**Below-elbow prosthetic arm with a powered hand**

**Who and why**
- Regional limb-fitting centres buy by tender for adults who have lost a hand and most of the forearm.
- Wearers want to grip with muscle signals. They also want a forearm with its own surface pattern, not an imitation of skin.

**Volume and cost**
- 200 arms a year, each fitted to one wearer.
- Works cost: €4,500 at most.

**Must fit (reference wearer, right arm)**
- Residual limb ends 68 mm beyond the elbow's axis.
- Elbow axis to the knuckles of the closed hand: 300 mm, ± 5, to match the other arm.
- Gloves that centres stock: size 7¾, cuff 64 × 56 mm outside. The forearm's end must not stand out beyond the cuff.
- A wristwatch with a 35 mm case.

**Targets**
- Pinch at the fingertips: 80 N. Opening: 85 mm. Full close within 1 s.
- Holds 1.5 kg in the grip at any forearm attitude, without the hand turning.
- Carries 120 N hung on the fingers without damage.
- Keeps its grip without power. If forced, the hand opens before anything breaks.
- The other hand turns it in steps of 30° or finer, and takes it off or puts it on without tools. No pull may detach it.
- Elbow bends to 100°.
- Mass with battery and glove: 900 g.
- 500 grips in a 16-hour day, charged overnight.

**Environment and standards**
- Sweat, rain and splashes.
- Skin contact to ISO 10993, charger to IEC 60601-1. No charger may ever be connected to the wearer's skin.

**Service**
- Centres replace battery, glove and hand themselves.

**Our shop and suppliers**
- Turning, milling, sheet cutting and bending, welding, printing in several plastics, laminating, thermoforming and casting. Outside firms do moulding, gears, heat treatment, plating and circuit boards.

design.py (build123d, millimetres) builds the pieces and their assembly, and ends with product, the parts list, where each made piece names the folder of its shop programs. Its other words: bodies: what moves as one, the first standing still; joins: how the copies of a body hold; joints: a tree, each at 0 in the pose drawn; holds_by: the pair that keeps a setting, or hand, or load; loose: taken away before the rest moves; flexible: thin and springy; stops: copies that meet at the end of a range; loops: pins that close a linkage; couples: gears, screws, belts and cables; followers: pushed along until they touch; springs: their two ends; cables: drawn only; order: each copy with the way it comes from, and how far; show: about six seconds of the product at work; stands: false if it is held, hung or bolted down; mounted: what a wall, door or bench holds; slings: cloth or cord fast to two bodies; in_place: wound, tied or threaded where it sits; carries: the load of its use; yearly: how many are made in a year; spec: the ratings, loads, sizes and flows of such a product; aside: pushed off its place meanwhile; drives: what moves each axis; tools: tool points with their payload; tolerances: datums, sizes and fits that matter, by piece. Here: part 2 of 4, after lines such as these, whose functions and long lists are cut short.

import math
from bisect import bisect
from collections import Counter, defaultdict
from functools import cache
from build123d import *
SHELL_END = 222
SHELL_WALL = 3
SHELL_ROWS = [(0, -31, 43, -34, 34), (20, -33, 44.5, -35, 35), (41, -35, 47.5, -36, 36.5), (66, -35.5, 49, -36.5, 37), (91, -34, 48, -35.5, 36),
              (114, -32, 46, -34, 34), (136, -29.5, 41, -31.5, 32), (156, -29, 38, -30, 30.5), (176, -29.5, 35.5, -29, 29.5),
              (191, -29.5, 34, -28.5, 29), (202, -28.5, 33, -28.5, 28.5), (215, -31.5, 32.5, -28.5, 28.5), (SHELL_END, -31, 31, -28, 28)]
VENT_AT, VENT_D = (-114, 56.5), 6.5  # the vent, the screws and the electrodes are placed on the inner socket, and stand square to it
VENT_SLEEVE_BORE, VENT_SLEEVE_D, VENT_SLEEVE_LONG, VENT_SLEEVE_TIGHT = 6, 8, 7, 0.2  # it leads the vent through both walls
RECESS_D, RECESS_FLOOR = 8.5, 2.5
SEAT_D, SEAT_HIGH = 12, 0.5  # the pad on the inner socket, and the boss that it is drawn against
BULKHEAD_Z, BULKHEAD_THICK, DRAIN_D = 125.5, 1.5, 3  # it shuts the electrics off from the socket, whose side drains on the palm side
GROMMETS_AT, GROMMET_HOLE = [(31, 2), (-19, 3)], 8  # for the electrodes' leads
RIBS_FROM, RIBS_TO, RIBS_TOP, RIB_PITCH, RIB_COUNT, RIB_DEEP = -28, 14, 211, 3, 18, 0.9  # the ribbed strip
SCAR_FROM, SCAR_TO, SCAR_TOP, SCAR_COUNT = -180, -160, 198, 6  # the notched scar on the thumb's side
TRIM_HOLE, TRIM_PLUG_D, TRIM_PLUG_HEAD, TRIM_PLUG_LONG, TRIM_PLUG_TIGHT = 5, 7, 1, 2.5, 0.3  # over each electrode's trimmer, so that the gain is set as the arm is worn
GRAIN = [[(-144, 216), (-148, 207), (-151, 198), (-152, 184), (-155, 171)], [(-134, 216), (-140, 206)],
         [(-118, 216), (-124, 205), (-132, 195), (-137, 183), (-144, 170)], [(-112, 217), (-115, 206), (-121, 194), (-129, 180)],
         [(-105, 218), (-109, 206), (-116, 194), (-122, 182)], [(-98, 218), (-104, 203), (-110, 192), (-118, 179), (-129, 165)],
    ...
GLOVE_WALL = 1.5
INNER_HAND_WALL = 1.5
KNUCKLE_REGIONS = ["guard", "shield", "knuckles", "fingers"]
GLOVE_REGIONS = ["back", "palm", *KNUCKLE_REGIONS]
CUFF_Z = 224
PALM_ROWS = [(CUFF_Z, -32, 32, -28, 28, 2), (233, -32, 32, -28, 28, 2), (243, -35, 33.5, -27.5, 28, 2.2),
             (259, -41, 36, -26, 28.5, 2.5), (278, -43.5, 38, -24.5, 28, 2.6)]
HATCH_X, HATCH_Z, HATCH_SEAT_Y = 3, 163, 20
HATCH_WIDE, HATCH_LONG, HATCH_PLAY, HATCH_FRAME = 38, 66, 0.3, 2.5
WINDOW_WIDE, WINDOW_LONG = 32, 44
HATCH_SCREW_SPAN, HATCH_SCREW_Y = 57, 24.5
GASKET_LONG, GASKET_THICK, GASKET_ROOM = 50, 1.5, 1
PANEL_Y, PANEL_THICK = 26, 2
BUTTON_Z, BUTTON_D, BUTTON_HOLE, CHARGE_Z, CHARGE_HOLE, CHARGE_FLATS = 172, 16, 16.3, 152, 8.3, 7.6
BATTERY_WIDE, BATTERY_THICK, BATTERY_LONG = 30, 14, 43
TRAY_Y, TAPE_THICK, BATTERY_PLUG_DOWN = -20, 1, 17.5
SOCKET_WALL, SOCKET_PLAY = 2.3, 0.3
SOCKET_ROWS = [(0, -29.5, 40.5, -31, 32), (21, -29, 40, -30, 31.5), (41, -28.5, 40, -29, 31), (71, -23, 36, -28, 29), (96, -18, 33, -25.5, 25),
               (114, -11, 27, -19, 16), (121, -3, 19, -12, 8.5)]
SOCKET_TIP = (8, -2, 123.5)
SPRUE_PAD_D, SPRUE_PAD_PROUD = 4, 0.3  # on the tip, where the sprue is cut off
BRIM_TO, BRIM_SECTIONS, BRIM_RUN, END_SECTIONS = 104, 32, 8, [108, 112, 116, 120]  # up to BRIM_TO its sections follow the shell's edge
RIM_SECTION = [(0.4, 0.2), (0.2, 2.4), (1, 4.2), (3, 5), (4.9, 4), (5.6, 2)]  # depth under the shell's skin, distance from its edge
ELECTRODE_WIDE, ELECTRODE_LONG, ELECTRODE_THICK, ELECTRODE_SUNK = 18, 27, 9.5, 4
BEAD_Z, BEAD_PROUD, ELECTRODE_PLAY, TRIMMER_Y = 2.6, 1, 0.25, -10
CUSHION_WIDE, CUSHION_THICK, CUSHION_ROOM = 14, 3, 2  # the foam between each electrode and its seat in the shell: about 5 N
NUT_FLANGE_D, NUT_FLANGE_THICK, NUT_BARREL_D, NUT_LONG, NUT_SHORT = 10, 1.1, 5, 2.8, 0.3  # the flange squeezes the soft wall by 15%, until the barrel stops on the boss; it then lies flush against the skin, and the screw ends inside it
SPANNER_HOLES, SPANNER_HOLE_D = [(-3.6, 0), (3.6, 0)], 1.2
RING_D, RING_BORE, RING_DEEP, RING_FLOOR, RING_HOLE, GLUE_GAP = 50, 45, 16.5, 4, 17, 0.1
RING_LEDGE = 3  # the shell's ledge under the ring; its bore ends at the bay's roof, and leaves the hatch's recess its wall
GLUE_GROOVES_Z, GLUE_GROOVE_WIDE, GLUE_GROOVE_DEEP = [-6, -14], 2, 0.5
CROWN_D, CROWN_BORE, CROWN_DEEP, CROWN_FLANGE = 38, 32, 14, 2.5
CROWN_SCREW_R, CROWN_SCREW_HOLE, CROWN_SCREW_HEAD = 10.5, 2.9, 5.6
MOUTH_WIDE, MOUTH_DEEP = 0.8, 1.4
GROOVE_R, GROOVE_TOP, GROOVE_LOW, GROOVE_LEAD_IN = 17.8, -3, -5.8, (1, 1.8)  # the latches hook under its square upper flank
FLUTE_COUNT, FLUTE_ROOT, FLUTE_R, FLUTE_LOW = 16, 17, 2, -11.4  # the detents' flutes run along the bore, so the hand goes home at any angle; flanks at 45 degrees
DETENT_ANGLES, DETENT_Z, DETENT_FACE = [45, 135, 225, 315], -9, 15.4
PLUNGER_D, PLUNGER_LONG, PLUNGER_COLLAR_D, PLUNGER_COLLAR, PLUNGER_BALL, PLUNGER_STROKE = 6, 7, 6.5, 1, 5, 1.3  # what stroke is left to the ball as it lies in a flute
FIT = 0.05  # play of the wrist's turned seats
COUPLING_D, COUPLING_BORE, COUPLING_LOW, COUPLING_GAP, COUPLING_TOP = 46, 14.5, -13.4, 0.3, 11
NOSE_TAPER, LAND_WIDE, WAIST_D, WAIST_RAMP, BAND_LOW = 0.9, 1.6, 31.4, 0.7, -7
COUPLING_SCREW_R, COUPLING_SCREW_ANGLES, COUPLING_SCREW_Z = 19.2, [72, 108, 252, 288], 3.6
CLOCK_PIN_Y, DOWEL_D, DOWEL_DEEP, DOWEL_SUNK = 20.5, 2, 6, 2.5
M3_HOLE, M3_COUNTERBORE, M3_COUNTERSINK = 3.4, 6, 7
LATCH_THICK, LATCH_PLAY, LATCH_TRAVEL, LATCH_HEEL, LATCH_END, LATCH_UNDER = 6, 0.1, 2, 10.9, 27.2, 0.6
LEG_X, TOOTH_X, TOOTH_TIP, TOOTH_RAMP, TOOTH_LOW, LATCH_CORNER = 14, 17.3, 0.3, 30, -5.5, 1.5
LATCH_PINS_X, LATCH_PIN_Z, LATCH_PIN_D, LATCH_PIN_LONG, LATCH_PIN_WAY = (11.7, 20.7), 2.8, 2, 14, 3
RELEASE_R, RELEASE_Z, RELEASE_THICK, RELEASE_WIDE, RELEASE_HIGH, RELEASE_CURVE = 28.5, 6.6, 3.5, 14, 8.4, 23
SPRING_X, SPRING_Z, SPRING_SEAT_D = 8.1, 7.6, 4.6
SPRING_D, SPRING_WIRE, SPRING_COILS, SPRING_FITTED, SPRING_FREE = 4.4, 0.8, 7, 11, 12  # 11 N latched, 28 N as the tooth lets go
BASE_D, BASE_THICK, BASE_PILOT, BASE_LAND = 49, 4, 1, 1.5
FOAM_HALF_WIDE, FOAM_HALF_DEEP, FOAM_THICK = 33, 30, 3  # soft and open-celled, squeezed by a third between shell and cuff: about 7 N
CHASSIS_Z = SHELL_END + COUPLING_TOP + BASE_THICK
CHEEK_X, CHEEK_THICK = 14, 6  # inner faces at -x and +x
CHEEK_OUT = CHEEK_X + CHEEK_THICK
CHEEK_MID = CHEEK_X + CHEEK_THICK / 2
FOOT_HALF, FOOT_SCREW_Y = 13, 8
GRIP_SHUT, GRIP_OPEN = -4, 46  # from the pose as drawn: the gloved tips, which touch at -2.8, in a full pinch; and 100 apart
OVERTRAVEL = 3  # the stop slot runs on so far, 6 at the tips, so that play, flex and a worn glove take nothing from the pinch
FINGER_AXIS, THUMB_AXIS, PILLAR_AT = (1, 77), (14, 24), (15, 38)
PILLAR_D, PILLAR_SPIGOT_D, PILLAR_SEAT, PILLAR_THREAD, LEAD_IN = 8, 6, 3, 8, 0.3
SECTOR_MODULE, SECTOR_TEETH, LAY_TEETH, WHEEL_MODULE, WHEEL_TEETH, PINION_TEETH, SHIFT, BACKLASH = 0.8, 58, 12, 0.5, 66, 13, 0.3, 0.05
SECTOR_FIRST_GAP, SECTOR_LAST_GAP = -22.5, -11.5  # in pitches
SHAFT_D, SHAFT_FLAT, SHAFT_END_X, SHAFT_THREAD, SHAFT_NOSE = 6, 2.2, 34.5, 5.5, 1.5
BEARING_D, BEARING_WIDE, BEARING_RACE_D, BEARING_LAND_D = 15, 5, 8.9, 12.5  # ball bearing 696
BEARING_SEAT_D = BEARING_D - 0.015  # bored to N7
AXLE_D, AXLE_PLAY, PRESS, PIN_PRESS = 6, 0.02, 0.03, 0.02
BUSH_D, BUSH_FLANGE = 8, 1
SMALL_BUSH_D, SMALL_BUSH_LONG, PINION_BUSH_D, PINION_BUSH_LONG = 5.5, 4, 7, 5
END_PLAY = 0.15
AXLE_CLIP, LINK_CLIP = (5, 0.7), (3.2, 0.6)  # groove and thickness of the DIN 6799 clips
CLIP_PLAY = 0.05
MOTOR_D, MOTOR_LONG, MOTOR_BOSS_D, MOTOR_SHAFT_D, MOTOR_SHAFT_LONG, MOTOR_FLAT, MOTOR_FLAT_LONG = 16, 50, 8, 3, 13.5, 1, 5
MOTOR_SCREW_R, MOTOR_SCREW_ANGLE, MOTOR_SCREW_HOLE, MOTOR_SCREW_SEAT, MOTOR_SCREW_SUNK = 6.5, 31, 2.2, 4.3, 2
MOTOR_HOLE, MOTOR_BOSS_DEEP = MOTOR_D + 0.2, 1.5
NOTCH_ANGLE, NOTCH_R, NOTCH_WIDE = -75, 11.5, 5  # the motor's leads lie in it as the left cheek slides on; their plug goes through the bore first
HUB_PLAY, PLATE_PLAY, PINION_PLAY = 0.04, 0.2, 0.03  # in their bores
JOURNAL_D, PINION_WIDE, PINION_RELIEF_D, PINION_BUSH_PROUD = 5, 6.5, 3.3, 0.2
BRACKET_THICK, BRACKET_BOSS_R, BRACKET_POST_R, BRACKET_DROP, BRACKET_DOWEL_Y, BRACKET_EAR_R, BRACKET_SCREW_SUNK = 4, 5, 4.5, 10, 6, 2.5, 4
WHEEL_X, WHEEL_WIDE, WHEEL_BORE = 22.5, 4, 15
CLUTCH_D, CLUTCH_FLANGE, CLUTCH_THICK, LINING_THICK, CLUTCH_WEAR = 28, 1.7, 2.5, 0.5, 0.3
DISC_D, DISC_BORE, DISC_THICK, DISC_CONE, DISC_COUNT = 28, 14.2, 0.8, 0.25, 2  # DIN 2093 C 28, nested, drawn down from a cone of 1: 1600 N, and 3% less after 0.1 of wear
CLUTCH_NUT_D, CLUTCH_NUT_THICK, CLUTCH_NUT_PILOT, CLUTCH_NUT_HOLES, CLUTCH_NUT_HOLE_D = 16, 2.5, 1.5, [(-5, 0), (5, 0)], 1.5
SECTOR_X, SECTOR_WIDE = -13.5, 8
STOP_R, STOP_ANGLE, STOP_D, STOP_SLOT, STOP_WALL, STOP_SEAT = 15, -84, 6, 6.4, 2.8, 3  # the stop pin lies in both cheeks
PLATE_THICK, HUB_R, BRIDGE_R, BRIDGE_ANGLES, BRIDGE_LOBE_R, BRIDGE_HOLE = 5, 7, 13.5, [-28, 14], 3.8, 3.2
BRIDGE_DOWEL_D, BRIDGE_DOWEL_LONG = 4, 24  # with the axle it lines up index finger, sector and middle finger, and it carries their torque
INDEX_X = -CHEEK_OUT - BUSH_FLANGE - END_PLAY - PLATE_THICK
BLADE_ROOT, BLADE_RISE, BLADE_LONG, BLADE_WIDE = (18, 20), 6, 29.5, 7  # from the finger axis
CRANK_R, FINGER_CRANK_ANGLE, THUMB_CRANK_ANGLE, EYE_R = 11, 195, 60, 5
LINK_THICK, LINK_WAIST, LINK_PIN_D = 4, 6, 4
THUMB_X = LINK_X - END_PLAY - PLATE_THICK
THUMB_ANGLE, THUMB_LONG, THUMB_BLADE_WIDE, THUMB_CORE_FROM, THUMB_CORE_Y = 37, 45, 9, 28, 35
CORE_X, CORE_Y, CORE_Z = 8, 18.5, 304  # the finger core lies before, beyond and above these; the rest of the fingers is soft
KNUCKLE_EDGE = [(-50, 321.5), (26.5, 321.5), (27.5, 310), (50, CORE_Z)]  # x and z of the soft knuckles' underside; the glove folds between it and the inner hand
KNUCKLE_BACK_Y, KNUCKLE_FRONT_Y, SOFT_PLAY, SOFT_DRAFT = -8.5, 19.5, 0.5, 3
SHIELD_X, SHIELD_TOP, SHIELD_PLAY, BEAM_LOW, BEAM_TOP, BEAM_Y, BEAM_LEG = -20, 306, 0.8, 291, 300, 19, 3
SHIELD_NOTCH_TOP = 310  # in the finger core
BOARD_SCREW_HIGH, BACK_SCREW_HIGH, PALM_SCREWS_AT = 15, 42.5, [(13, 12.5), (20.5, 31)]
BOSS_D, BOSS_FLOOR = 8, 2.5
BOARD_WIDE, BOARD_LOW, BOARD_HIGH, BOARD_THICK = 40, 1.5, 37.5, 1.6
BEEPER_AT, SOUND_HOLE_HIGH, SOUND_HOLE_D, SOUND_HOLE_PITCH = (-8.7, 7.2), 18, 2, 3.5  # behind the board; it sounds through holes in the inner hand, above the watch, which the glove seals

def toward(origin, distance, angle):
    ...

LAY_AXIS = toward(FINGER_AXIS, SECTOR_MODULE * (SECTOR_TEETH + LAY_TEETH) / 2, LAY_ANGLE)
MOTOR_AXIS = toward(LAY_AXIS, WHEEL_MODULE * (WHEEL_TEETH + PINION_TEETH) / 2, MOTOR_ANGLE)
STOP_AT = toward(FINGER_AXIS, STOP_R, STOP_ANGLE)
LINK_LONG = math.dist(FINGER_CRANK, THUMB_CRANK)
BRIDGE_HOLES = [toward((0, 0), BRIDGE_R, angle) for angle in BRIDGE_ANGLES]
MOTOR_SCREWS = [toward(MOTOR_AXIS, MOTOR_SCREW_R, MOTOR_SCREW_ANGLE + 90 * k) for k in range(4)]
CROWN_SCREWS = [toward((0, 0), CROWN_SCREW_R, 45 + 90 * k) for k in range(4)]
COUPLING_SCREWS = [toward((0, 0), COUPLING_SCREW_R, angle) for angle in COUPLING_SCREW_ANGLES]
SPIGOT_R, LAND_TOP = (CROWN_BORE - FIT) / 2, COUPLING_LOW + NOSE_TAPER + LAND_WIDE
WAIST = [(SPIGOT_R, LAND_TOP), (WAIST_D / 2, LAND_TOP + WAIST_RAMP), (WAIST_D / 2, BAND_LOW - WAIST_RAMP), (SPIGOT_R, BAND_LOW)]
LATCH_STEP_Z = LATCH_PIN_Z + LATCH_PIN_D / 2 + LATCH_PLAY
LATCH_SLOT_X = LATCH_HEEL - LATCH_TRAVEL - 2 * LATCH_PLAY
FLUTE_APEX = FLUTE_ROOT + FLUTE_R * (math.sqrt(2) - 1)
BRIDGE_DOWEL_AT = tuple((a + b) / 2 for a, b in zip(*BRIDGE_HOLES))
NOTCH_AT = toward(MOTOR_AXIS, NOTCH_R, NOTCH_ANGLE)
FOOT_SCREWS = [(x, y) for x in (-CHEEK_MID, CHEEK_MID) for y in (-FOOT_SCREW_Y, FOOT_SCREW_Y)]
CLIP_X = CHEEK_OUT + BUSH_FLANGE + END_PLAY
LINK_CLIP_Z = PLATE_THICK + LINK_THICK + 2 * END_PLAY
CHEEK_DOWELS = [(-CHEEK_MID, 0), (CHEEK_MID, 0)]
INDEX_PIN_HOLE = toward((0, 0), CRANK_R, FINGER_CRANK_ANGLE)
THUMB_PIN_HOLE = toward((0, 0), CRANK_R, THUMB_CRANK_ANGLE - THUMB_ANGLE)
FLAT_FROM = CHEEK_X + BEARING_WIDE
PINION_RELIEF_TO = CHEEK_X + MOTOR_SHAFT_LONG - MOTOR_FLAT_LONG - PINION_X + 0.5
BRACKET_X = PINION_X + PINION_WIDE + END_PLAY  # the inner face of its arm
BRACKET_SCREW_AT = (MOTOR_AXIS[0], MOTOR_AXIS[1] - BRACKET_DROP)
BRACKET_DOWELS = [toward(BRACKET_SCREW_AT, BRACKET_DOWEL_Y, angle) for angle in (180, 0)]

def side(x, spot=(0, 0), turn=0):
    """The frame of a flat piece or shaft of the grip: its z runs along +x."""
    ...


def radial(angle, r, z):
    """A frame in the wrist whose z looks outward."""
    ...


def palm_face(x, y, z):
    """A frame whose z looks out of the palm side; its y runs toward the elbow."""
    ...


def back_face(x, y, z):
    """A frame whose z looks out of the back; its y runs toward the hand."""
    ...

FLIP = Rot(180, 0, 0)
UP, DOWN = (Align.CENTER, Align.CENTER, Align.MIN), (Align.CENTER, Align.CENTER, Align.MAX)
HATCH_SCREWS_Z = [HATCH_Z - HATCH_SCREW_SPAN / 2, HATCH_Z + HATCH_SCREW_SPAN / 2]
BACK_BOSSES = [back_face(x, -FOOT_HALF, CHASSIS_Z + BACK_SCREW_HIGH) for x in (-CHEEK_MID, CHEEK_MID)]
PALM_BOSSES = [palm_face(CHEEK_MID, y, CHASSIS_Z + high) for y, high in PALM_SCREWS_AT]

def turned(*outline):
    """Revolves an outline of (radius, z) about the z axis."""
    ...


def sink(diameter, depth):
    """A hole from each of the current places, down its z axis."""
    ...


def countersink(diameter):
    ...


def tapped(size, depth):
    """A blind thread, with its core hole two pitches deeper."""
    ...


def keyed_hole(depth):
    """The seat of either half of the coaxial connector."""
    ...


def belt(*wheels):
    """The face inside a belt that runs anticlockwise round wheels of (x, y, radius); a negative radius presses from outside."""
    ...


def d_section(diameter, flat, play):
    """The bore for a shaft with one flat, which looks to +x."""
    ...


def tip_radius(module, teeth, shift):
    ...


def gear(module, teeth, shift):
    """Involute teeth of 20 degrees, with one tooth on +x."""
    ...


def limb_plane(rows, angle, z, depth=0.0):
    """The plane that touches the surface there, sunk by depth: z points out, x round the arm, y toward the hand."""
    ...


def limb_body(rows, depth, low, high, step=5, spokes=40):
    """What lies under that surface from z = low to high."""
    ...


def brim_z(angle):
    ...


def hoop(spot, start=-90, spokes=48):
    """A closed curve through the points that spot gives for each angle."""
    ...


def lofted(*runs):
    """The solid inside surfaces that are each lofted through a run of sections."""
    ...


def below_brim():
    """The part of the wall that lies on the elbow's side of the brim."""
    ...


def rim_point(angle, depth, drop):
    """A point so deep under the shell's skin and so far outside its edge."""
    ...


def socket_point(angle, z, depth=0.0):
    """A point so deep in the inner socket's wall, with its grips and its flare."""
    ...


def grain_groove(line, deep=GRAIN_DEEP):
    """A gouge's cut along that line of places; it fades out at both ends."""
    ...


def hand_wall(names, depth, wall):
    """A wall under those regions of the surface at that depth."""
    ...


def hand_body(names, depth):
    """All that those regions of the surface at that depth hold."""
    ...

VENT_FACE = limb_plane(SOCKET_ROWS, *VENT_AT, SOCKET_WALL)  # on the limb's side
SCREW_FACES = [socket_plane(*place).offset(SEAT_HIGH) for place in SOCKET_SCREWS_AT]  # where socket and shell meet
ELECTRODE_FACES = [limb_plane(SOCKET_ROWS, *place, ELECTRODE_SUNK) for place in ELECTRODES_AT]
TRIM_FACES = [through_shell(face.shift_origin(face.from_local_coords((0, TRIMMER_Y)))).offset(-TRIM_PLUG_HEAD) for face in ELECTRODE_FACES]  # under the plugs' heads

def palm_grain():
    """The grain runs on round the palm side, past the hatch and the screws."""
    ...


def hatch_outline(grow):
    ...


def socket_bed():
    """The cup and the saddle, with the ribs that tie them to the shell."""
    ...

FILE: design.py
def make_forearm_shell():
    ring_low = SHELL_END - RING_DEEP - RING_FLOOR
    with BuildPart() as hollow:  # the room inside, less the bosses and seats that stand in it
        add(limb_body(SHELL_ROWS, SHELL_WALL, -5, ring_low - RING_LEDGE))
        with Locations(*SCREW_FACES, VENT_FACE.offset(SOCKET_WALL + SOCKET_PLAY)):
            Cone(SEAT_D / 2, SEAT_D / 2 + 4, 12, align=UP, mode=Mode.SUBTRACT)
        for face in ELECTRODE_FACES:  # each electrode's seat, with a ramp toward the elbow
            with BuildSketch(Plane(face.offset(ELECTRODE_THICK + CUSHION_ROOM).origin, face.y_dir, face.x_dir)):
                Polygon((-CUSHION_WIDE / 2 - 1, 0), (CUSHION_WIDE / 2 + 1, 0), (CUSHION_WIDE / 2 + 1, 8), (-CUSHION_WIDE / 2 - 15, 8), align=None)
            extrude(amount=CUSHION_WIDE / 2 + 1, both=True, mode=Mode.SUBTRACT)
        with Locations((0, 0, BULKHEAD_Z)):
            Box(120, 120, BULKHEAD_THICK, align=UP, mode=Mode.SUBTRACT)
        with Locations(*[(x, y, BULKHEAD_Z) for x, y in GROMMETS_AT]):
            Cylinder(GROMMET_HOLE / 2, BULKHEAD_THICK, align=UP)
        add(socket_bed(), mode=Mode.SUBTRACT)
        extrude(hatch_outline(HATCH_FRAME).moved(Pos(0, -HATCH_FRAME, 0)), 20, mode=Mode.SUBTRACT)
        with Locations(*[palm_face(HATCH_X, HATCH_SEAT_Y, z) for z in HATCH_SCREWS_Z]):
            sink(8.5, 7)
        with Locations(palm_face(HATCH_X, TRAY_Y + 4, HATCH_Z)):  # the battery's cradle
            Box(BATTERY_WIDE + 5, BATTERY_LONG + 5, 20, align=DOWN, mode=Mode.SUBTRACT)
            Box(BATTERY_WIDE + 1, BATTERY_LONG + 1, 4, align=DOWN)
    with BuildPart() as shell:
        add(limb_body(SHELL_ROWS, 0, 0, SHELL_END))
        add(hollow.part, mode=Mode.SUBTRACT)
        add(below_brim(), mode=Mode.SUBTRACT)
        with Locations((0, 0, SHELL_END)):  # the wrist ring's seat
            sink(RING_D + 2 * GLUE_GAP, RING_DEEP + RING_FLOOR)
            sink(RING_D - 6, RING_DEEP + RING_FLOOR + RING_LEDGE)
            Cone(RING_D / 2 + GLUE_GAP, RING_D / 2 + GLUE_GAP + 0.6, 0.6, align=DOWN, mode=Mode.SUBTRACT)
        extrude(hatch_outline(HATCH_PLAY), 20, mode=Mode.SUBTRACT)
        with BuildSketch(Plane(palm_face(HATCH_X, HATCH_SEAT_Y, HATCH_Z))):
            RectangleRounded(WINDOW_WIDE, WINDOW_LONG, 1)
        extrude(amount=-8, mode=Mode.SUBTRACT)
        with Locations(*[palm_face(HATCH_X, HATCH_SEAT_Y, z) for z in HATCH_SCREWS_Z]):
            sink(4, 5.5)  # heat-set inserts
        with Locations(VENT_FACE):
            Cylinder(VENT_D / 2, 14, align=UP, mode=Mode.SUBTRACT)
            Cylinder((VENT_SLEEVE_D - VENT_SLEEVE_TIGHT) / 2, VENT_SLEEVE_LONG, align=UP, mode=Mode.SUBTRACT)
        with Locations(limb_plane(SHELL_ROWS, 90, BULKHEAD_Z - DRAIN_D / 2 - 0.6, -2)):
            sink(DRAIN_D, SHELL_WALL + 2.5)
        with Locations(*[face.offset(RECESS_FLOOR) for face in SCREW_FACES]):
            Cylinder(RECESS_D / 2, 14, align=UP, mode=Mode.SUBTRACT)
            sink(M3_HOLE, RECESS_FLOOR)
        with Locations(*TRIM_FACES):
            Cylinder(TRIM_PLUG_D / 2 + 0.5, 5, align=UP, mode=Mode.SUBTRACT)
            sink(TRIM_HOLE, 8)
        ribs = [[(start, z), ((start + end) / 2, z), (end, z)] for start, end, top, count in ((RIBS_FROM, RIBS_TO, RIBS_TOP, RIB_COUNT), (SCAR_FROM, SCAR_TO, SCAR_TOP, SCAR_COUNT))
                for z in range(top, top - count * RIB_PITCH, -RIB_PITCH)]
        add([*map(grain_groove, GRAIN + palm_grain()), *(grain_groove(line, RIB_DEEP) for line in ribs)], mode=Mode.SUBTRACT)
    return shell.part


def make_hatch():
    with BuildPart() as hatch:
        add(limb_body(SHELL_ROWS, 0, HATCH_Z - HATCH_LONG / 2 - 5, HATCH_Z + HATCH_LONG / 2 + 5))
        extrude(hatch_outline(0), 20, mode=Mode.INTERSECT)
        with BuildSketch(Plane(palm_face(HATCH_X, HATCH_SEAT_Y, HATCH_Z))):
            RectangleRounded(WINDOW_WIDE - 6, WINDOW_LONG - 4, 4)
        extrude(amount=PANEL_Y - PANEL_THICK - HATCH_SEAT_Y, mode=Mode.SUBTRACT)
        with Locations(palm_face(HATCH_X, HATCH_SEAT_Y, HATCH_Z)):
            Box(HATCH_WIDE, GASKET_LONG, GASKET_ROOM, align=UP, mode=Mode.SUBTRACT)
        with Locations(palm_face(HATCH_X, PANEL_Y, BUTTON_Z)):
            Cone(BUTTON_D / 2 + 1.5, BUTTON_D / 2 + 3.5, 7, align=UP, mode=Mode.SUBTRACT)
            sink(BUTTON_HOLE, PANEL_THICK)
        with Locations(palm_face(HATCH_X, PANEL_Y, CHARGE_Z)):
            Cone(6, 7.5, 7, align=UP, mode=Mode.SUBTRACT)
        with BuildSketch(Plane(palm_face(HATCH_X, PANEL_Y, CHARGE_Z))):
            Circle(CHARGE_HOLE / 2)
            Rectangle(CHARGE_HOLE, CHARGE_FLATS, mode=Mode.INTERSECT)
        extrude(amount=-PANEL_THICK, mode=Mode.SUBTRACT)
        with Locations(*[palm_face(HATCH_X, HATCH_SCREW_Y, z) for z in HATCH_SCREWS_Z]):
            Cylinder(3.25, 10, align=UP, mode=Mode.SUBTRACT)
            sink(M3_HOLE, HATCH_SCREW_Y - HATCH_SEAT_Y)
    return hatch.part


def make_hatch_gasket():
    with BuildPart() as gasket:
        with BuildSketch():
            RectangleRounded(HATCH_WIDE, GASKET_LONG - 0.4, 1)
            RectangleRounded(WINDOW_WIDE, WINDOW_LONG, 1, mode=Mode.SUBTRACT)
        extrude(amount=GASKET_THICK)
    return gasket.part


def socket_runs(depth, seam=-90):
    """The runs of sections of the surface so deep in the inner socket's wall, from its brim to its tip."""
    brim = [hoop(lambda angle: socket_point(angle, brim_z(angle) + (BRIM_TO - brim_z(angle)) * k / BRIM_SECTIONS, depth), seam) for k in range(BRIM_SECTIONS + 1)]
    end = [hoop(lambda angle: limb_plane(SOCKET_ROWS, angle, z, depth).origin, seam) for z in END_SECTIONS]
    return [*(brim[k:k + BRIM_RUN + 1] for k in range(0, BRIM_SECTIONS, BRIM_RUN)), [brim[-1], *end, Vertex(*SOCKET_TIP[:2], SOCKET_TIP[2] - depth)]]


def make_inner_socket():
    outer, inner = socket_runs(0), socket_runs(SOCKET_WALL)
    rim = [hoop(lambda angle: rim_point(angle, depth, drop)) for depth, drop in RIM_SECTION]
    with BuildPart() as socket:
        add(lofted(*outer, [rim[0], outer[0][0]], [*rim, inner[0][0]], *inner))
        with Locations(Vector(SOCKET_TIP) + (0, 0, SPRUE_PAD_PROUD)):
            Cylinder(SPRUE_PAD_D / 2, SOCKET_WALL, align=DOWN)
        with Locations(*SCREW_FACES):  # pads for the flanged nuts
            Cylinder(SEAT_D / 2 + 1, SEAT_HIGH + SOCKET_WALL - 0.3, align=DOWN)
            sink(NUT_BARREL_D + 0.2, NUT_LONG)
            with Locations((0, 0, NUT_FLANGE_THICK - NUT_LONG - NUT_SHORT)):
                sink(NUT_FLANGE_D + 0.4, 5)
        with Locations(VENT_FACE):
            Cylinder((VENT_SLEEVE_D - VENT_SLEEVE_TIGHT) / 2, 8, mode=Mode.SUBTRACT)
        for face in ELECTRODE_FACES:  # windows in a collar, with a step for the electrode's bead
            for grow, low, high, mode in ((2.8, 0.8, 5.2, Mode.ADD), (ELECTRODE_PLAY, -2, 8, Mode.SUBTRACT), (BEAD_PROUD + ELECTRODE_PLAY, BEAD_Z, 8, Mode.SUBTRACT)):
                with BuildSketch(face.offset(low)):
                    RectangleRounded(ELECTRODE_WIDE + 2 * grow, ELECTRODE_LONG + 2 * grow, 3 + grow)
                extrude(amount=high - low, mode=mode)
    return socket.part


def make_electrode_cushion():
    return make_block(CUSHION_WIDE, CUSHION_WIDE, CUSHION_THICK, 2)


def make_socket_nut():
    with BuildPart() as nut:
        turned((1.5, 0), (NUT_BARREL_D / 2 - 0.3, 0), (NUT_BARREL_D / 2, -0.3), (NUT_BARREL_D / 2, NUT_FLANGE_THICK - NUT_LONG),
               (NUT_FLANGE_D / 2, NUT_FLANGE_THICK - NUT_LONG), (NUT_FLANGE_D / 2, 0.3 - NUT_LONG), (NUT_FLANGE_D / 2 - 0.3, -NUT_LONG), (1.5, -NUT_LONG))
        with Locations(*SPANNER_HOLES):
            sink(SPANNER_HOLE_D, NUT_LONG)
    return nut.part


def make_wrist_ring():
    r, low = RING_D / 2, -RING_DEEP - RING_FLOOR
    with BuildPart() as ring:
        turned((RING_HOLE / 2, low), (r - 0.5, low), (r, low + 0.5), (r, -0.3), (r - 0.3, 0), (RING_BORE / 2 + 0.5, 0), (RING_BORE / 2, -0.5),
               (RING_BORE / 2, -RING_DEEP), (RING_HOLE / 2, -RING_DEEP))
        with BuildSketch(Plane.XZ):  # grooves that key the glue
            with Locations(*[(r, z) for z in GLUE_GROOVES_Z]):
                Rectangle(2 * GLUE_GROOVE_DEEP, GLUE_GROOVE_WIDE)
        revolve(axis=Axis.Z, mode=Mode.SUBTRACT)
        with Locations(*[(x, y, -RING_DEEP) for x, y in CROWN_SCREWS]):
            sink(2.5, RING_FLOOR)
    return ring.part


def flutes():
    """The crown's detent flutes, seen along its axis."""
    with BuildSketch(mode=Mode.PRIVATE) as star:
        with PolarLocations(0, FLUTE_COUNT):
            add(belt((FLUTE_APEX - 3, -3, 0), (FLUTE_ROOT - FLUTE_R, 0, FLUTE_R), (FLUTE_APEX - 3, 3, 0), (FLUTE_ROOT - 3 * FLUTE_R, 0, 0)))
    return star.sketch


def make_coupling_crown(bore_d=CROWN_BORE, flange_d=RING_BORE - FIT):
    r, bore, flange = CROWN_D / 2, bore_d / 2, flange_d / 2
    with BuildPart() as crown:
        turned((0, -RING_DEEP), (r - 0.5, -RING_DEEP), (r, 0.5 - RING_DEEP), (r, -CROWN_FLANGE), (flange - 0.4, -CROWN_FLANGE), (flange, 0.4 - CROWN_FLANGE),
               (flange, -0.3), (flange - 0.3, 0), (CROWN_BORE / 2 + MOUTH_WIDE, 0), (bore, -MOUTH_DEEP), (bore, GROOVE_TOP), (GROOVE_R, GROOVE_TOP), (GROOVE_R, GROOVE_LOW),
               (CROWN_BORE / 2 + GROOVE_LEAD_IN[0], GROOVE_LOW), (bore, GROOVE_LOW - GROOVE_LEAD_IN[1]), (bore, -CROWN_DEEP), (0, -CROWN_DEEP))
        extrude(flutes(), FLUTE_LOW, mode=Mode.SUBTRACT)
        with Locations((0, 0, -CROWN_DEEP)):
            keyed_hole(RING_DEEP - CROWN_DEEP)
            with Locations(*CROWN_SCREWS):
                sink(CROWN_SCREW_HOLE, RING_DEEP - CROWN_DEEP)
                countersink(CROWN_SCREW_HEAD)
    return crown.part


def make_hand_coupling():
    r, spigot, bore = COUPLING_D / 2, SPIGOT_R, COUPLING_BORE / 2
    with BuildPart() as coupling:
        turned((bore, COUPLING_LOW), (spigot - NOSE_TAPER, COUPLING_LOW), (spigot, COUPLING_LOW + NOSE_TAPER), *WAIST,
               (spigot, COUPLING_GAP), (r - 0.5, COUPLING_GAP), (r, COUPLING_GAP + 0.5), (r, COUPLING_TOP - 0.3),
               (r - 0.3, COUPLING_TOP), (bore + 0.3, COUPLING_TOP), (bore, COUPLING_TOP - 0.3))
        with Locations(*[radial(angle, spigot, DETENT_Z) for angle in DETENT_ANGLES]):
            sink(PLUNGER_D, spigot - bore + 1)
            sink(PLUNGER_COLLAR_D + 0.1, spigot - DETENT_FACE + PLUNGER_COLLAR)
        with Locations(*[radial(angle, LATCH_SLOT_X, SPRING_Z) for angle in (0, 180)]):  # the latches' slots, which the base plate roofs
            Box(60, LATCH_THICK + 2 * LATCH_PLAY, r, align=UP, mode=Mode.SUBTRACT)
            sink(SPRING_SEAT_D, LATCH_SLOT_X - SPRING_X)
        with Locations(*[back_face(way * x, 0, LATCH_PIN_Z) for x in LATCH_PINS_X for way in (-1, 1)]):
            Cylinder(LATCH_PIN_D / 2, COUPLING_D, mode=Mode.SUBTRACT)
        with Locations(*[face(way * LATCH_PINS_X[0], y, LATCH_PIN_Z) for face, y in ((palm_face, r), (back_face, -r)) for way in (-1, 1)]):  # ways to the inner pins
            sink(LATCH_PIN_WAY, r - LATCH_PIN_LONG / 2 - 1)
        with Locations((0, 0, COUPLING_TOP)):
            with Locations(*COUPLING_SCREWS):
                sink(M3_HOLE, COUPLING_TOP)
            with Locations((0, CLOCK_PIN_Y)):
                sink(DOWEL_D, DOWEL_DEEP)
        with Locations(*[(x, y, COUPLING_SCREW_Z) for x, y in COUPLING_SCREWS]):
            sink(M3_COUNTERBORE, COUPLING_SCREW_Z)
    return coupling.part


def latch_outline():
    """Its y is the wrist's z."""
    top, tip, step = COUPLING_TOP - LATCH_PLAY, GROOVE_TOP - TOOTH_TIP, LATCH_PINS_X[1] - LATCH_PIN_D / 2
    with BuildSketch(mode=Mode.PRIVATE) as outline:
        Polygon((LATCH_HEEL, TOOTH_LOW), (TOOTH_X - (tip - TOOTH_LOW) * math.tan(math.radians(TOOTH_RAMP)), TOOTH_LOW), (TOOTH_X, tip), (TOOTH_X, GROOVE_TOP), (LEG_X, GROOVE_TOP),
                (LEG_X, LATCH_UNDER), (step, LATCH_UNDER), (step, LATCH_STEP_Z), (LATCH_END, LATCH_STEP_Z), (LATCH_END, top), (LATCH_HEEL, top), align=None)
        fillet([v for v in outline.vertices() if abs(v.X - LEG_X) < 0.1 or math.dist((v.X, v.Y), (step, LATCH_STEP_Z)) < 0.1], LATCH_CORNER)
    return outline.sketch


def latch_slots():
    """The fork for the inner pin, and the corner for the outer one."""
    long, spare = 2 * (LATCH_TRAVEL + LATCH_PIN_D), 0.02
    with BuildSketch(mode=Mode.PRIVATE) as slots:
        with Locations((LATCH_PINS_X[0] - LATCH_PIN_D / 2 + spare, LATCH_PIN_Z), (LATCH_PINS_X[1] + LATCH_TRAVEL + LATCH_PIN_D / 2 - spare, LATCH_PIN_Z)):
            SlotOverall(long, LATCH_PIN_D + 2 * LATCH_PLAY)
    return slots.sketch


def make_latch():
    with BuildPart() as latch:
        extrude(latch_outline(), LATCH_THICK)
        extrude(latch_slots(), LATCH_THICK, mode=Mode.SUBTRACT)
        with Locations(Location((SPRING_X + SPRING_FITTED, SPRING_Z, LATCH_THICK / 2), (0, 90, 0))):
            sink(SPRING_SEAT_D, SPRING_FITTED)
    return latch.part


def make_latch_spring():
    with BuildPart() as spring:
        Cylinder(SPRING_D / 2, SPRING_FITTED, align=UP)
        Cylinder(SPRING_D / 2 - SPRING_WIRE, SPRING_FITTED, align=UP, mode=Mode.SUBTRACT)
    return spring.part


def make_release_button():
    """The middle of its face is the origin, and looks to +x."""
    with BuildPart() as button:
        Box(RELEASE_THICK, RELEASE_WIDE, RELEASE_HIGH, align=(Align.MAX, Align.CENTER, Align.CENTER))
        fillet(button.edges().filter_by(Axis.X), 2)
        with Locations((-RELEASE_CURVE, 0, 0)):
            Cylinder(RELEASE_CURVE, RELEASE_HIGH, mode=Mode.INTERSECT)
        with Locations((LATCH_END - RELEASE_R, 0, LATCH_STEP_Z - GLUE_GAP - RELEASE_Z)):
            Box(RELEASE_THICK, LATCH_THICK + 2 * GLUE_GAP, RELEASE_HIGH, align=(Align.MAX, Align.CENTER, Align.MIN), mode=Mode.SUBTRACT)
    return button.part


def make_base_plate():
    r, pilot = BASE_D / 2, (COUPLING_BORE - FIT) / 2
    with BuildPart() as plate:
        turned((0, -BASE_PILOT), (pilot - 0.3, -BASE_PILOT), (pilot, 0.3 - BASE_PILOT), (pilot, 0), (r - 0.3, 0), (r, 0.3),
               (r, BASE_THICK + BASE_LAND), (0, BASE_THICK + BASE_LAND))
        with Locations((-CHEEK_X - 10, 0, BASE_THICK), (CHEEK_X + 10, 0, BASE_THICK)):  # steps that the cheeks stand in
            Box(20, BASE_D, BASE_LAND, align=UP, mode=Mode.SUBTRACT)
        with Locations((0, 0, BASE_THICK + BASE_LAND)):
            keyed_hole(10)
            with Locations(*COUPLING_SCREWS):
                sink(3, 10)
            with Locations(*CHEEK_DOWELS):
                sink(DOWEL_D, BASE_LAND + DOWEL_SUNK)
        with Locations(Pos(0, CLOCK_PIN_Y) * FLIP):
            sink(DOWEL_D, DOWEL_SUNK)
        with Locations(*[Pos(x, y) * FLIP for x, y in FOOT_SCREWS]):
            sink(M3_HOLE, 10)
            countersink(M3_COUNTERSINK)  # the heads lie just under the face
    return plate.part


def make_foam_ring():
    with BuildPart() as ring:
        with BuildSketch():
            Ellipse(FOAM_HALF_WIDE, FOAM_HALF_DEEP)
            Circle(COUPLING_D / 2 - 0.3, mode=Mode.SUBTRACT)
        extrude(amount=FOAM_THICK)
    return ring.part


# ---- Grip ----------------------------------------------------------------------------------------------
def cheek_outline():
    return belt((0.5 - FOOT_HALF, 0.5, 0.5), (FOOT_HALF - 0.5, 0.5, 0.5), (FOOT_HALF + 3.5, 14.5, -3.5), (14.5, 24.5, 6), (12.5, 44, 8), (16, 66, -8),
                (*FINGER_AXIS, HUB_R), (10 - FOOT_HALF, 50, 10))


def cheek_edge_holes(right):
    """The tapped holes in a cheek's edges: place, way in, thread, depth."""
    return [*(((y, 0), (0, 1), 3, 7.5) for y in (-FOOT_SCREW_Y, FOOT_SCREW_Y)),
            *(((-FOOT_HALF, high), (1, 0), 2.5, 7.5) for high in (BOARD_SCREW_HIGH, BACK_SCREW_HIGH)),
            *((place, (-1, 0), 2.5, 6.5) for place in PALM_SCREWS_AT if right)]


def lead_notch():
    return belt((*MOTOR_AXIS, NOTCH_WIDE / 2), (*NOTCH_AT, NOTCH_WIDE / 2))

def make_cheek(right):
    """Either cheek, with its inner face on z = 0; the left one lies below it."""
    out = 1 if right else -1
    inner, outer = (FLIP, Pos(0, 0, CHEEK_THICK)) if right else (Location(), Pos(0, 0, -CHEEK_THICK) * FLIP)

    def seat(face, spot, diameter, depth):
        with Locations(Pos(spot) * face):
            sink(diameter, depth)
            Cone(diameter / 2, diameter / 2 + LEAD_IN, LEAD_IN, align=DOWN, mode=Mode.SUBTRACT)

    with BuildPart() as cheek:
        extrude(cheek_outline(), CHEEK_THICK, dir=(0, 0, out))
        seat(inner, LAY_AXIS, BEARING_SEAT_D, BEARING_WIDE)
        seat(inner, PILLAR_AT, PILLAR_SPIGOT_D, PILLAR_SEAT)
        for axis in (FINGER_AXIS, THUMB_AXIS):
            seat(outer, axis, BUSH_D, CHEEK_THICK)
        with Locations(Pos(LAY_AXIS) * inner):
            sink(BEARING_LAND_D, CHEEK_THICK)
        with Locations(*[Pos(spot) * outer for spot in [PILLAR_AT] + [STOP_AT] * right]):
            sink(M3_HOLE, CHEEK_THICK)
            countersink(M3_COUNTERSINK)
        if right:
            seat(inner, MOTOR_AXIS, MOTOR_BOSS_D, MOTOR_BOSS_DEEP)
            seat(outer, MOTOR_AXIS, PINION_BUSH_D, CHEEK_THICK)
            seat(inner, STOP_AT, STOP_D, STOP_SEAT)
            with Locations(*[Pos(spot) * outer for spot in MOTOR_SCREWS]):
                sink(MOTOR_SCREW_HOLE, CHEEK_THICK)
                sink(MOTOR_SCREW_SEAT, MOTOR_SCREW_SUNK)
            for spot, diameter in ((BRACKET_SCREW_AT, 3), *((spot, DOWEL_D) for spot in BRACKET_DOWELS)):
                with Locations(Pos(spot) * outer):
                    sink(diameter, CHEEK_THICK)
        else:
            seat(inner, MOTOR_AXIS, MOTOR_HOLE, CHEEK_THICK)
            seat(outer, STOP_AT, STOP_D, CHEEK_THICK)
            extrude(lead_notch(), -CHEEK_THICK, mode=Mode.SUBTRACT)
        for spot, way, size, depth in cheek_edge_holes(right):
            with Locations(Plane((*spot, out * CHEEK_THICK / 2), z_dir=-Vector(way))):
                tapped(size, depth)
        with Locations(Plane((0, 0, out * CHEEK_THICK / 2), z_dir=(0, -1, 0))):
            sink(DOWEL_D, DOWEL_DEEP)
    return cheek.part


def make_left_cheek():
    return make_cheek(False)


def make_right_cheek():
    return make_cheek(True)


def make_pillar():
    spigot, end = (PILLAR_SPIGOT_D - FIT) / 2, CHEEK_X + PILLAR_SEAT - 0.3
    with BuildPart() as pillar:
        half = [(PILLAR_D / 2, CHEEK_X), (spigot, CHEEK_X), (spigot, end - 0.3), (spigot - 0.3, end), (0, end)]
        turned(*[(r, -z) for r, z in half[::-1]], *half)
        with Locations(Pos(0, 0, end), Pos(0, 0, -end) * FLIP):
            tapped(3, PILLAR_THREAD)
    return pillar.part


def make_lay_shaft():
    """With its pinion; z is the product's x."""
    r, shoulder, start = SHAFT_D / 2, 4, -CHEEK_X - BEARING_WIDE
    with BuildPart() as shaft:
        turned((0, start), (r - 0.3, start), (r, start + 0.3), (r, END_PLAY - CHEEK_X), (shoulder, END_PLAY - CHEEK_X), (shoulder, CHEEK_X), (r, CHEEK_X),
               (r, SHAFT_END_X - 0.8), (r - 0.8, SHAFT_END_X), (r - 0.8, SHAFT_END_X + SHAFT_NOSE), (0, SHAFT_END_X + SHAFT_NOSE))
        extrude(gear(SECTOR_MODULE, LAY_TEETH, SHIFT).moved(Pos(0, 0, SECTOR_X)), SECTOR_WIDE + 1)
        with Locations((SHAFT_FLAT + 1, 0, FLAT_FROM)):  # the flat that drives the clutch
            Box(2, SHAFT_D, SHAFT_END_X, align=UP, mode=Mode.SUBTRACT)
    return shaft.part


def make_clutch_hub():
    """z = 0 is the face that the first lining lies on."""
    neck, spigot, end = FLAT_FROM - WHEEL_X + LINING_THICK, (WHEEL_BORE - HUB_PLAY) / 2, WHEEL_WIDE + 2 * LINING_THICK - CLUTCH_WEAR
    with BuildPart() as hub:
        turned((0, neck), (4, neck), (4, -CLUTCH_FLANGE), (CLUTCH_D / 2, -CLUTCH_FLANGE), (CLUTCH_D / 2, 0), (spigot, 0), (spigot, end - 0.2), (spigot - 0.2, end), (0, end))
        extrude(d_section(SHAFT_D, SHAFT_FLAT, HUB_PLAY), 10, both=True, mode=Mode.SUBTRACT)
    return hub.part


def make_clutch_nut():
    """z = 0 bears on the disc springs, which its pilot centres."""
    r, pilot = CLUTCH_NUT_D / 2, DISC_BORE / 2 - 0.1
    with BuildPart() as nut:
        turned((SHAFT_D / 2, -CLUTCH_NUT_PILOT), (pilot - 0.2, -CLUTCH_NUT_PILOT), (pilot, 0.2 - CLUTCH_NUT_PILOT), (pilot, 0), (r, 0), (r, CLUTCH_NUT_THICK - 1),
               (r - 1, CLUTCH_NUT_THICK), (SHAFT_D / 2, CLUTCH_NUT_THICK))
        with Locations(*[(x, y, CLUTCH_NUT_THICK) for x, y in CLUTCH_NUT_HOLES]):  # for a pin spanner
            sink(CLUTCH_NUT_HOLE_D, CLUTCH_NUT_THICK + CLUTCH_NUT_PILOT)
    return nut.part


def make_clutch_plate():
    with BuildPart() as plate:
        Cylinder(CLUTCH_D / 2, CLUTCH_THICK, align=UP)
        extrude(d_section(SHAFT_D, SHAFT_FLAT, PLATE_PLAY), CLUTCH_THICK, mode=Mode.SUBTRACT)
    return plate.part


def make_clutch_wheel():
    with BuildPart() as wheel:
        extrude(gear(WHEEL_MODULE, WHEEL_TEETH, -SHIFT), WHEEL_WIDE)
        Cylinder(WHEEL_BORE / 2, WHEEL_WIDE, align=UP, mode=Mode.SUBTRACT)
    return wheel.part


def pinion_journals(diameter):
    """z = 0 is the inner end of the teeth."""
    r, low, high = diameter / 2, -PINION_BUSH_LONG, PINION_WIDE + PINION_BUSH_LONG
    turned((0, low), (r - 0.3, low), (r, low + 0.3), (r, high - 0.3), (r - 0.3, high), (0, high))
    with Locations((0, 0, PINION_RELIEF_TO)):  # it clears the round part of the gearhead's shaft
        sink(PINION_RELIEF_D, 10)


def make_motor_pinion():
    with BuildPart() as pinion:
        extrude(gear(WHEEL_MODULE, PINION_TEETH, SHIFT), PINION_WIDE)
        pinion_journals(JOURNAL_D - AXLE_PLAY)
        extrude(d_section(MOTOR_SHAFT_D, MOTOR_FLAT, PINION_PLAY), 15, both=True, mode=Mode.SUBTRACT)
    return pinion.part


def bracket_foot():
    return belt((*BRACKET_DOWELS[0], BRACKET_EAR_R), (*BRACKET_SCREW_AT, BRACKET_POST_R), (*BRACKET_DOWELS[1], BRACKET_EAR_R), (*BRACKET_SCREW_AT, BRACKET_POST_R))


def bracket_arm():
    return belt((*BRACKET_SCREW_AT, BRACKET_POST_R), (*MOTOR_AXIS, BRACKET_BOSS_R))


def make_pinion_bracket():
    """It stands on the right cheek, at z = 0, and reaches over the pinion."""
    under = BRACKET_X - CHEEK_OUT
    with BuildPart() as bracket:
        extrude(bracket_foot(), BRACKET_THICK)
        extrude(bracket_foot() & bracket_arm(), under, dir=(0, 0, 1))
        extrude(bracket_arm().moved(Pos(0, 0, under)), BRACKET_THICK)
        with Locations(Pos(*MOTOR_AXIS, under + BRACKET_THICK)):
            sink(PINION_BUSH_D, BRACKET_THICK)
            countersink(PINION_BUSH_D + 2 * LEAD_IN)
        with Locations(Pos(*BRACKET_SCREW_AT, under + BRACKET_THICK)):
            sink(M3_HOLE, under + BRACKET_THICK)
            sink(M3_COUNTERBORE, BRACKET_SCREW_SUNK)
        with Locations(*[(*spot, BRACKET_THICK) for spot in BRACKET_DOWELS]):
            sink(DOWEL_D, BRACKET_THICK)
    return bracket.part


def sector_blank():
    """The sector's outline before its teeth are cut."""
    tip = tip_radius(SECTOR_MODULE, SECTOR_TEETH, -SHIFT)
    first, last = (360 * gap / SECTOR_TEETH for gap in (SECTOR_FIRST_GAP, SECTOR_LAST_GAP))
    with BuildSketch(mode=Mode.PRIVATE) as blank:
        add(belt((0, 0, HUB_R), (*toward((0, 0), STOP_R, STOP_ANGLE - GRIP_OPEN), STOP_SLOT / 2 + STOP_WALL), (*toward((0, 0), tip - 2.5, first), 0),
                 (*toward((0, 0), tip - 2.5, last), 0), *((*hole, BRIDGE_LOBE_R) for hole in BRIDGE_HOLES)))
        with BuildLine():
            rim = CenterArc((0, 0), tip, first, last - first)
            Polyline(rim @ 1, (0, 0), rim @ 0)
        make_face()
    return blank.sketch


def stop_slot():
    """The stop pin meets one end when the hand is wide open; the other end only keeps the sector in mesh while the thumb is off."""
    spare = math.degrees(((STOP_SLOT - STOP_D) / 2 - 0.03) / STOP_R)
    with BuildSketch(mode=Mode.PRIVATE) as slot:
        SlotArc(Edge.make_circle(STOP_R, start_angle=STOP_ANGLE - GRIP_OPEN + spare, end_angle=STOP_ANGLE - GRIP_SHUT + OVERTRAVEL - spare), STOP_SLOT)
    return slot.sketch


def locating_holes():
    """For the axle and the dowel, which both come from below."""
    for spot, diameter in (((0, 0), AXLE_D), (BRIDGE_DOWEL_AT, BRIDGE_DOWEL_D)):
        with Locations(Pos(spot) * FLIP):
            sink(diameter, 20)
            countersink(diameter + 2 * LEAD_IN)


def make_sector():
    with BuildPart() as sector:
        with BuildSketch():
            add(sector_blank())
            add(gear(SECTOR_MODULE, SECTOR_TEETH, -SHIFT), mode=Mode.INTERSECT)
            add(stop_slot(), mode=Mode.SUBTRACT)
            with Locations(*BRIDGE_HOLES):
                Circle(BRIDGE_HOLE / 2, mode=Mode.SUBTRACT)
        extrude(amount=SECTOR_WIDE)
        locating_holes()
    return sector.part


def on_blade(along, across=0.0):
    return toward(toward(BLADE_ROOT, along, BLADE_RISE), across, BLADE_RISE + 90)


def finger_outline(crank):
    r = BLADE_WIDE / 2
    heel = (*INDEX_PIN_HOLE, EYE_R) if crank else (0, 0, HUB_R)
    return belt(heel, *((*hole, BRIDGE_LOBE_R) for hole in BRIDGE_HOLES), (*on_blade(0, -r - 3.5), -3.5), (*on_blade(BLADE_LONG), r), (*on_blade(-4, r - 9), 9))


def bridge_outline():
    return belt(*((*hole, BRIDGE_LOBE_R - 0.3) for hole in BRIDGE_HOLES))


def make_index_finger():
    with BuildPart() as finger:
        extrude(finger_outline(True), PLATE_THICK)
        extrude(bridge_outline(), SECTOR_X - INDEX_X)  # reaches past the cheek to the sector
        locating_holes()
        with Locations((0, 0, SECTOR_X - INDEX_X)):
            with Locations(*BRIDGE_HOLES):
                sink(BRIDGE_HOLE, 20)
            with Locations(INDEX_PIN_HOLE):
                sink(LINK_PIN_D, 20)
    return finger.part


def make_middle_finger():
    with BuildPart() as finger:
        extrude(finger_outline(False), PLATE_THICK)
        locating_holes()
        with Locations(*[(x, y, PLATE_THICK) for x, y in BRIDGE_HOLES]):
            sink(3, PLATE_THICK)
    return finger.part


def thumb_outline():
    """The blade lies along +x."""
    r = THUMB_BLADE_WIDE / 2
    return belt((0, 0, HUB_R - 1), (THUMB_CORE_FROM - 2, -r - 20, -20), (THUMB_LONG - r, 0, r), (THUMB_CORE_FROM - 2, r + 20, -20), (*THUMB_PIN_HOLE, EYE_R + 0.5))


def make_thumb():
    with BuildPart() as thumb:
        extrude(thumb_outline(), PLATE_THICK)
        with Locations((0, 0, PLATE_THICK)):
            sink(AXLE_D, PLATE_THICK)
            with Locations(THUMB_PIN_HOLE):
                sink(LINK_PIN_D, PLATE_THICK)
    return thumb.part


def link_outline():
    aside, inward = LINK_WAIST / 2 + 10, 7.6
    return belt((0, 0, EYE_R), (inward, -aside, -10), (LINK_LONG - inward, -aside, -10), (LINK_LONG, 0, EYE_R), (LINK_LONG - inward, aside, -10), (inward, aside, -10))


def make_link():
    with BuildPart() as link:
        extrude(link_outline(), LINK_THICK)
        with Locations((0, 0, LINK_THICK), (LINK_LONG, 0, LINK_THICK)):
            sink(SMALL_BUSH_D, LINK_THICK)
    return link.part


def clip_end(radius, at, groove_d, clip):
    """The end of a pin's outline: the groove for a DIN 6799 clip, and a lead-in."""
    flank = at + clip + CLIP_PLAY
    return [(radius, at), (groove_d / 2, at), (groove_d / 2, flank), (radius, flank), (radius, flank + 1.1), (radius - 0.4, flank + 1.5), (0, flank + 1.5)]


def make_finger_axle():
    """z is the product's x."""
    r = (AXLE_D - AXLE_PLAY) / 2
    with BuildPart() as axle:
        turned((0, INDEX_X - 1.5), (4.2, INDEX_X - 1.5), (4.5, INDEX_X - 1.2), (4.5, INDEX_X), (r, INDEX_X), *clip_end(r, CLIP_X, *AXLE_CLIP))
    return axle.part


def make_thumb_axle():
    """z is the product's x."""
    r, seat, collar_from, collar_to = (AXLE_D - AXLE_PLAY) / 2, (AXLE_D + PRESS) / 2, THUMB_X + PLATE_THICK, -CLIP_X
    with BuildPart() as axle:
        turned((0, THUMB_X), (seat - 0.3, THUMB_X), (seat, THUMB_X + 0.6), (seat, collar_from), (4.5, collar_from), (4.5, collar_to), (r, collar_to),
               *clip_end(r, CLIP_X, *AXLE_CLIP))
    return axle.part


def make_link_pin():
    r, seat = (LINK_PIN_D - AXLE_PLAY) / 2, (LINK_PIN_D + PIN_PRESS) / 2
    with BuildPart() as pin:
        turned((0, -0.8), (2.75, -0.8), (2.75, 0), (seat, 0), (seat, PLATE_THICK - 0.5), (r, PLATE_THICK - 0.2),
               *clip_end(r, LINK_CLIP_Z, *LINK_CLIP))
    return pin.part


def make_stop_pin():
    """z is the product's x."""
    r, end = (STOP_D - AXLE_PLAY) / 2, CHEEK_X + STOP_SEAT
    with BuildPart() as pin:
        turned((0, -CHEEK_OUT), (r, -CHEEK_OUT), (r, end - 0.4), (r - 0.4, end), (0, end))
        with Locations((0, 0, end)):
            tapped(3, PILLAR_THREAD)
    return pin.part


def make_motor_board():
    """The bare board; its parts stand on z = BOARD_THICK, toward the motor."""
    with BuildPart() as board:
        with BuildSketch():
            with Locations((0, (BOARD_LOW + BOARD_HIGH) / 2)):
                RectangleRounded(BOARD_WIDE, BOARD_HIGH - BOARD_LOW, 2)
            with Locations((-CHEEK_MID, BOARD_SCREW_HIGH), (CHEEK_MID, BOARD_SCREW_HIGH)):
                Circle(1.35, mode=Mode.SUBTRACT)
        extrude(amount=BOARD_THICK)
    return board.part


# ---- Inner hand ---------------------------------------------------------------------------------------------------
def shield_beam():
    """The beam behind the palm's shield, and its legs; it reaches out past the skin."""
    with BuildPart(mode=Mode.PRIVATE) as beam:
        with BuildSketch(Plane(side(0))):
            with Locations((BEAM_Y, BEAM_LOW - CHASSIS_Z)):
                Rectangle(8, BEAM_TOP - BEAM_LOW, align=(Align.MIN, Align.MIN))
            with Locations(FINGER_AXIS):
                Circle(tip_radius(SECTOR_MODULE, SECTOR_TEETH, -SHIFT) + SHIELD_PLAY, mode=Mode.SUBTRACT)
        extrude(amount=CHEEK_MID + BEAM_LEG / 2, both=True)
        for x in (-CHEEK_MID, CHEEK_MID):
            with BuildSketch(Plane(side(x))):
                with Locations((0, BEAM_LOW - CHASSIS_Z)):
                    Rectangle(BEAM_Y + 8, BEAM_TOP - BEAM_LOW, align=(Align.MIN, Align.MIN))
                add(cheek_outline().moved(Pos(0.2, 0)), mode=Mode.SUBTRACT)
            extrude(amount=BEAM_LEG / 2, both=True)
    return beam.part


def make_inner_hand(region, bosses):
    out, depth = (1 if region == "palm" else -1), GLOVE_WALL + INNER_HAND_WALL / 2
    rim_z = SHELL_END + COUPLING_TOP
    with BuildPart() as posts:
        with Locations(*bosses):
            Cone(BOSS_D / 2 - 0.8, BOSS_D / 2, 0.8, align=UP)
            with Locations((0, 0, 0.8)):
                Cylinder(BOSS_D / 2, 20, align=UP)
        if region == "palm":
            add(shield_beam())
        add(hand_body([*GLOVE_REGIONS, "thumb"], depth), mode=Mode.INTERSECT)
    with BuildPart() as half:
        add(hand_wall([region, "shield" if region == "palm" else "guard"], GLOVE_WALL, INNER_HAND_WALL))
        add(posts.part)
        with BuildSketch(Plane.XY.offset(CUFF_Z + 0.2)):  # the cuff, which hooks under the base plate's rim
            Ellipse(PALM_ROWS[0][2] - depth, PALM_ROWS[0][4] - depth)
            Circle(COUPLING_D / 2 + 0.3, mode=Mode.SUBTRACT)
            with Locations((0, out * 25.5)):
                Rectangle(80, 50, mode=Mode.INTERSECT)
        extrude(amount=rim_z - CUFF_Z - 0.5)
        with Locations((0, 0, SHELL_END + RELEASE_Z + RELEASE_HIGH / 2 + 0.5)):  # windows for the release buttons
            Box(80, RELEASE_WIDE + 1, COUPLING_TOP + 2, align=DOWN, mode=Mode.SUBTRACT)
        with Locations((0, 0, rim_z - 0.3)):  # room for the base plate
            Cylinder(BASE_D / 2 + 0.3, BASE_THICK + BASE_LAND + 0.6, align=UP, mode=Mode.SUBTRACT)
        if region == "palm":
            with Locations((0, 0, SHIELD_TOP)):
                Box(100, 100, 10, align=UP, mode=Mode.SUBTRACT)
            with Locations(side(THUMB_X - 1.5, THUMB_AXIS)):  # room for the thumb's crank
                Cylinder(CRANK_R + EYE_R + 1, INDEX_X - THUMB_X + 4, align=UP, mode=Mode.SUBTRACT)
        else:
            with Locations(back_face(BEEPER_AT[0], -FOOT_HALF, CHASSIS_Z + SOUND_HOLE_HIGH)):
                with GridLocations(SOUND_HOLE_PITCH, 0, 3, 1):
                    Cylinder(SOUND_HOLE_D / 2, 20, align=UP, mode=Mode.SUBTRACT)
        with Locations(*bosses):
            Cylinder(1.45, BOSS_FLOOR, align=UP, mode=Mode.SUBTRACT)
            with Locations((0, 0, BOSS_FLOOR)):
                Cylinder(2.7, 20, align=UP, mode=Mode.SUBTRACT)
    return half.part


def make_inner_hand_back():
    return make_inner_hand("back", BACK_BOSSES)


def make_inner_hand_palm():
    return make_inner_hand("palm", PALM_BOSSES)


BLADES_X = (INDEX_X, SECTOR_X + SECTOR_WIDE)


def finger_core_room():
    """Its sides lean, for the mould of the soft fingers."""
    with BuildPart(mode=Mode.PRIVATE) as room:
        with BuildSketch(Plane.XY.offset(CORE_Z)):
            with Locations((CORE_X, CORE_Y)):
                Rectangle(90, 90, align=(Align.MAX, Align.MIN))
        extrude(amount=70, taper=SOFT_DRAFT)
    return room.part


def make_finger_core():  # index and middle finger
    with BuildPart() as core:
        add(hand_body(KNUCKLE_REGIONS, GLOVE_WALL))
        add(finger_core_room(), mode=Mode.INTERSECT)
        with Locations((SHIELD_X, CORE_Y - 1, SHIELD_NOTCH_TOP)):  # room for the palm's shield
            Box(40, 12, 10, align=(Align.MIN, Align.MIN, Align.MAX), mode=Mode.SUBTRACT)
        for x in BLADES_X:  # slots for the blades, with room for glue
            with BuildSketch(Plane(side(x - GLUE_GAP, FINGER_AXIS))):
                SlotCenterPoint(BLADE_ROOT, on_blade(BLADE_LONG), BLADE_WIDE + 2 * GLUE_GAP)
            extrude(amount=PLATE_THICK + 2 * GLUE_GAP, mode=Mode.SUBTRACT)
    return core.part


def under_knuckles():
    """The room that the soft knuckles leave to the finger frame and its core."""
    with BuildPart(mode=Mode.PRIVATE) as room:
        with BuildSketch(Plane.XZ.offset(-KNUCKLE_FRONT_Y)):
            Polygon(*KNUCKLE_EDGE, (KNUCKLE_EDGE[-1][0], CORE_Z - 20), (KNUCKLE_EDGE[0][0], CORE_Z - 20), align=None)
        extrude(amount=60)
        with Locations(palm_face(0, KNUCKLE_BACK_Y, CORE_Z) * Rot(SOFT_DRAFT, 0, 0)):
            Box(140, 140, 40, align=DOWN)
        for x in BLADES_X:
            with BuildSketch(Plane(side(x - SOFT_PLAY, FINGER_AXIS))):
                add(belt((*INDEX_PIN_HOLE, EYE_R + SOFT_PLAY), (*on_blade(BLADE_LONG, -25), 1), (*on_blade(BLADE_LONG), BLADE_WIDE / 2 + SOFT_PLAY),
                         (*on_blade(-4, BLADE_WIDE / 2 - 9), 9 + SOFT_PLAY)))
            extrude(amount=PLATE_THICK + 2 * SOFT_PLAY)
        add(finger_core_room())
        with Locations((0, 0, CORE_Z)):
            Box(140, 180, 40, align=DOWN)
    return room.part


def make_soft_fingers():
    """All four knuckles, and the ring and little finger, which give way to what the hand holds."""
    with BuildPart() as fingers:
        add(hand_body(KNUCKLE_REGIONS, GLOVE_WALL))
        add(under_knuckles(), mode=Mode.SUBTRACT)
    return fingers.part


THUMB_BLADE = side(THUMB_X - GLUE_GAP, THUMB_AXIS, THUMB_ANGLE)


def thumb_beyond_ball():
    with BuildPart(mode=Mode.PRIVATE) as room:
        with Locations(THUMB_BLADE * Pos(THUMB_CORE_FROM, 0, 0)):
            Box(70, 90, 90, align=(Align.MIN, Align.CENTER, Align.CENTER))
        with Locations(palm_face(0, THUMB_CORE_Y, CORE_Z)):
            Box(200, 200, 100, align=DOWN, mode=Mode.SUBTRACT)
    return room.part
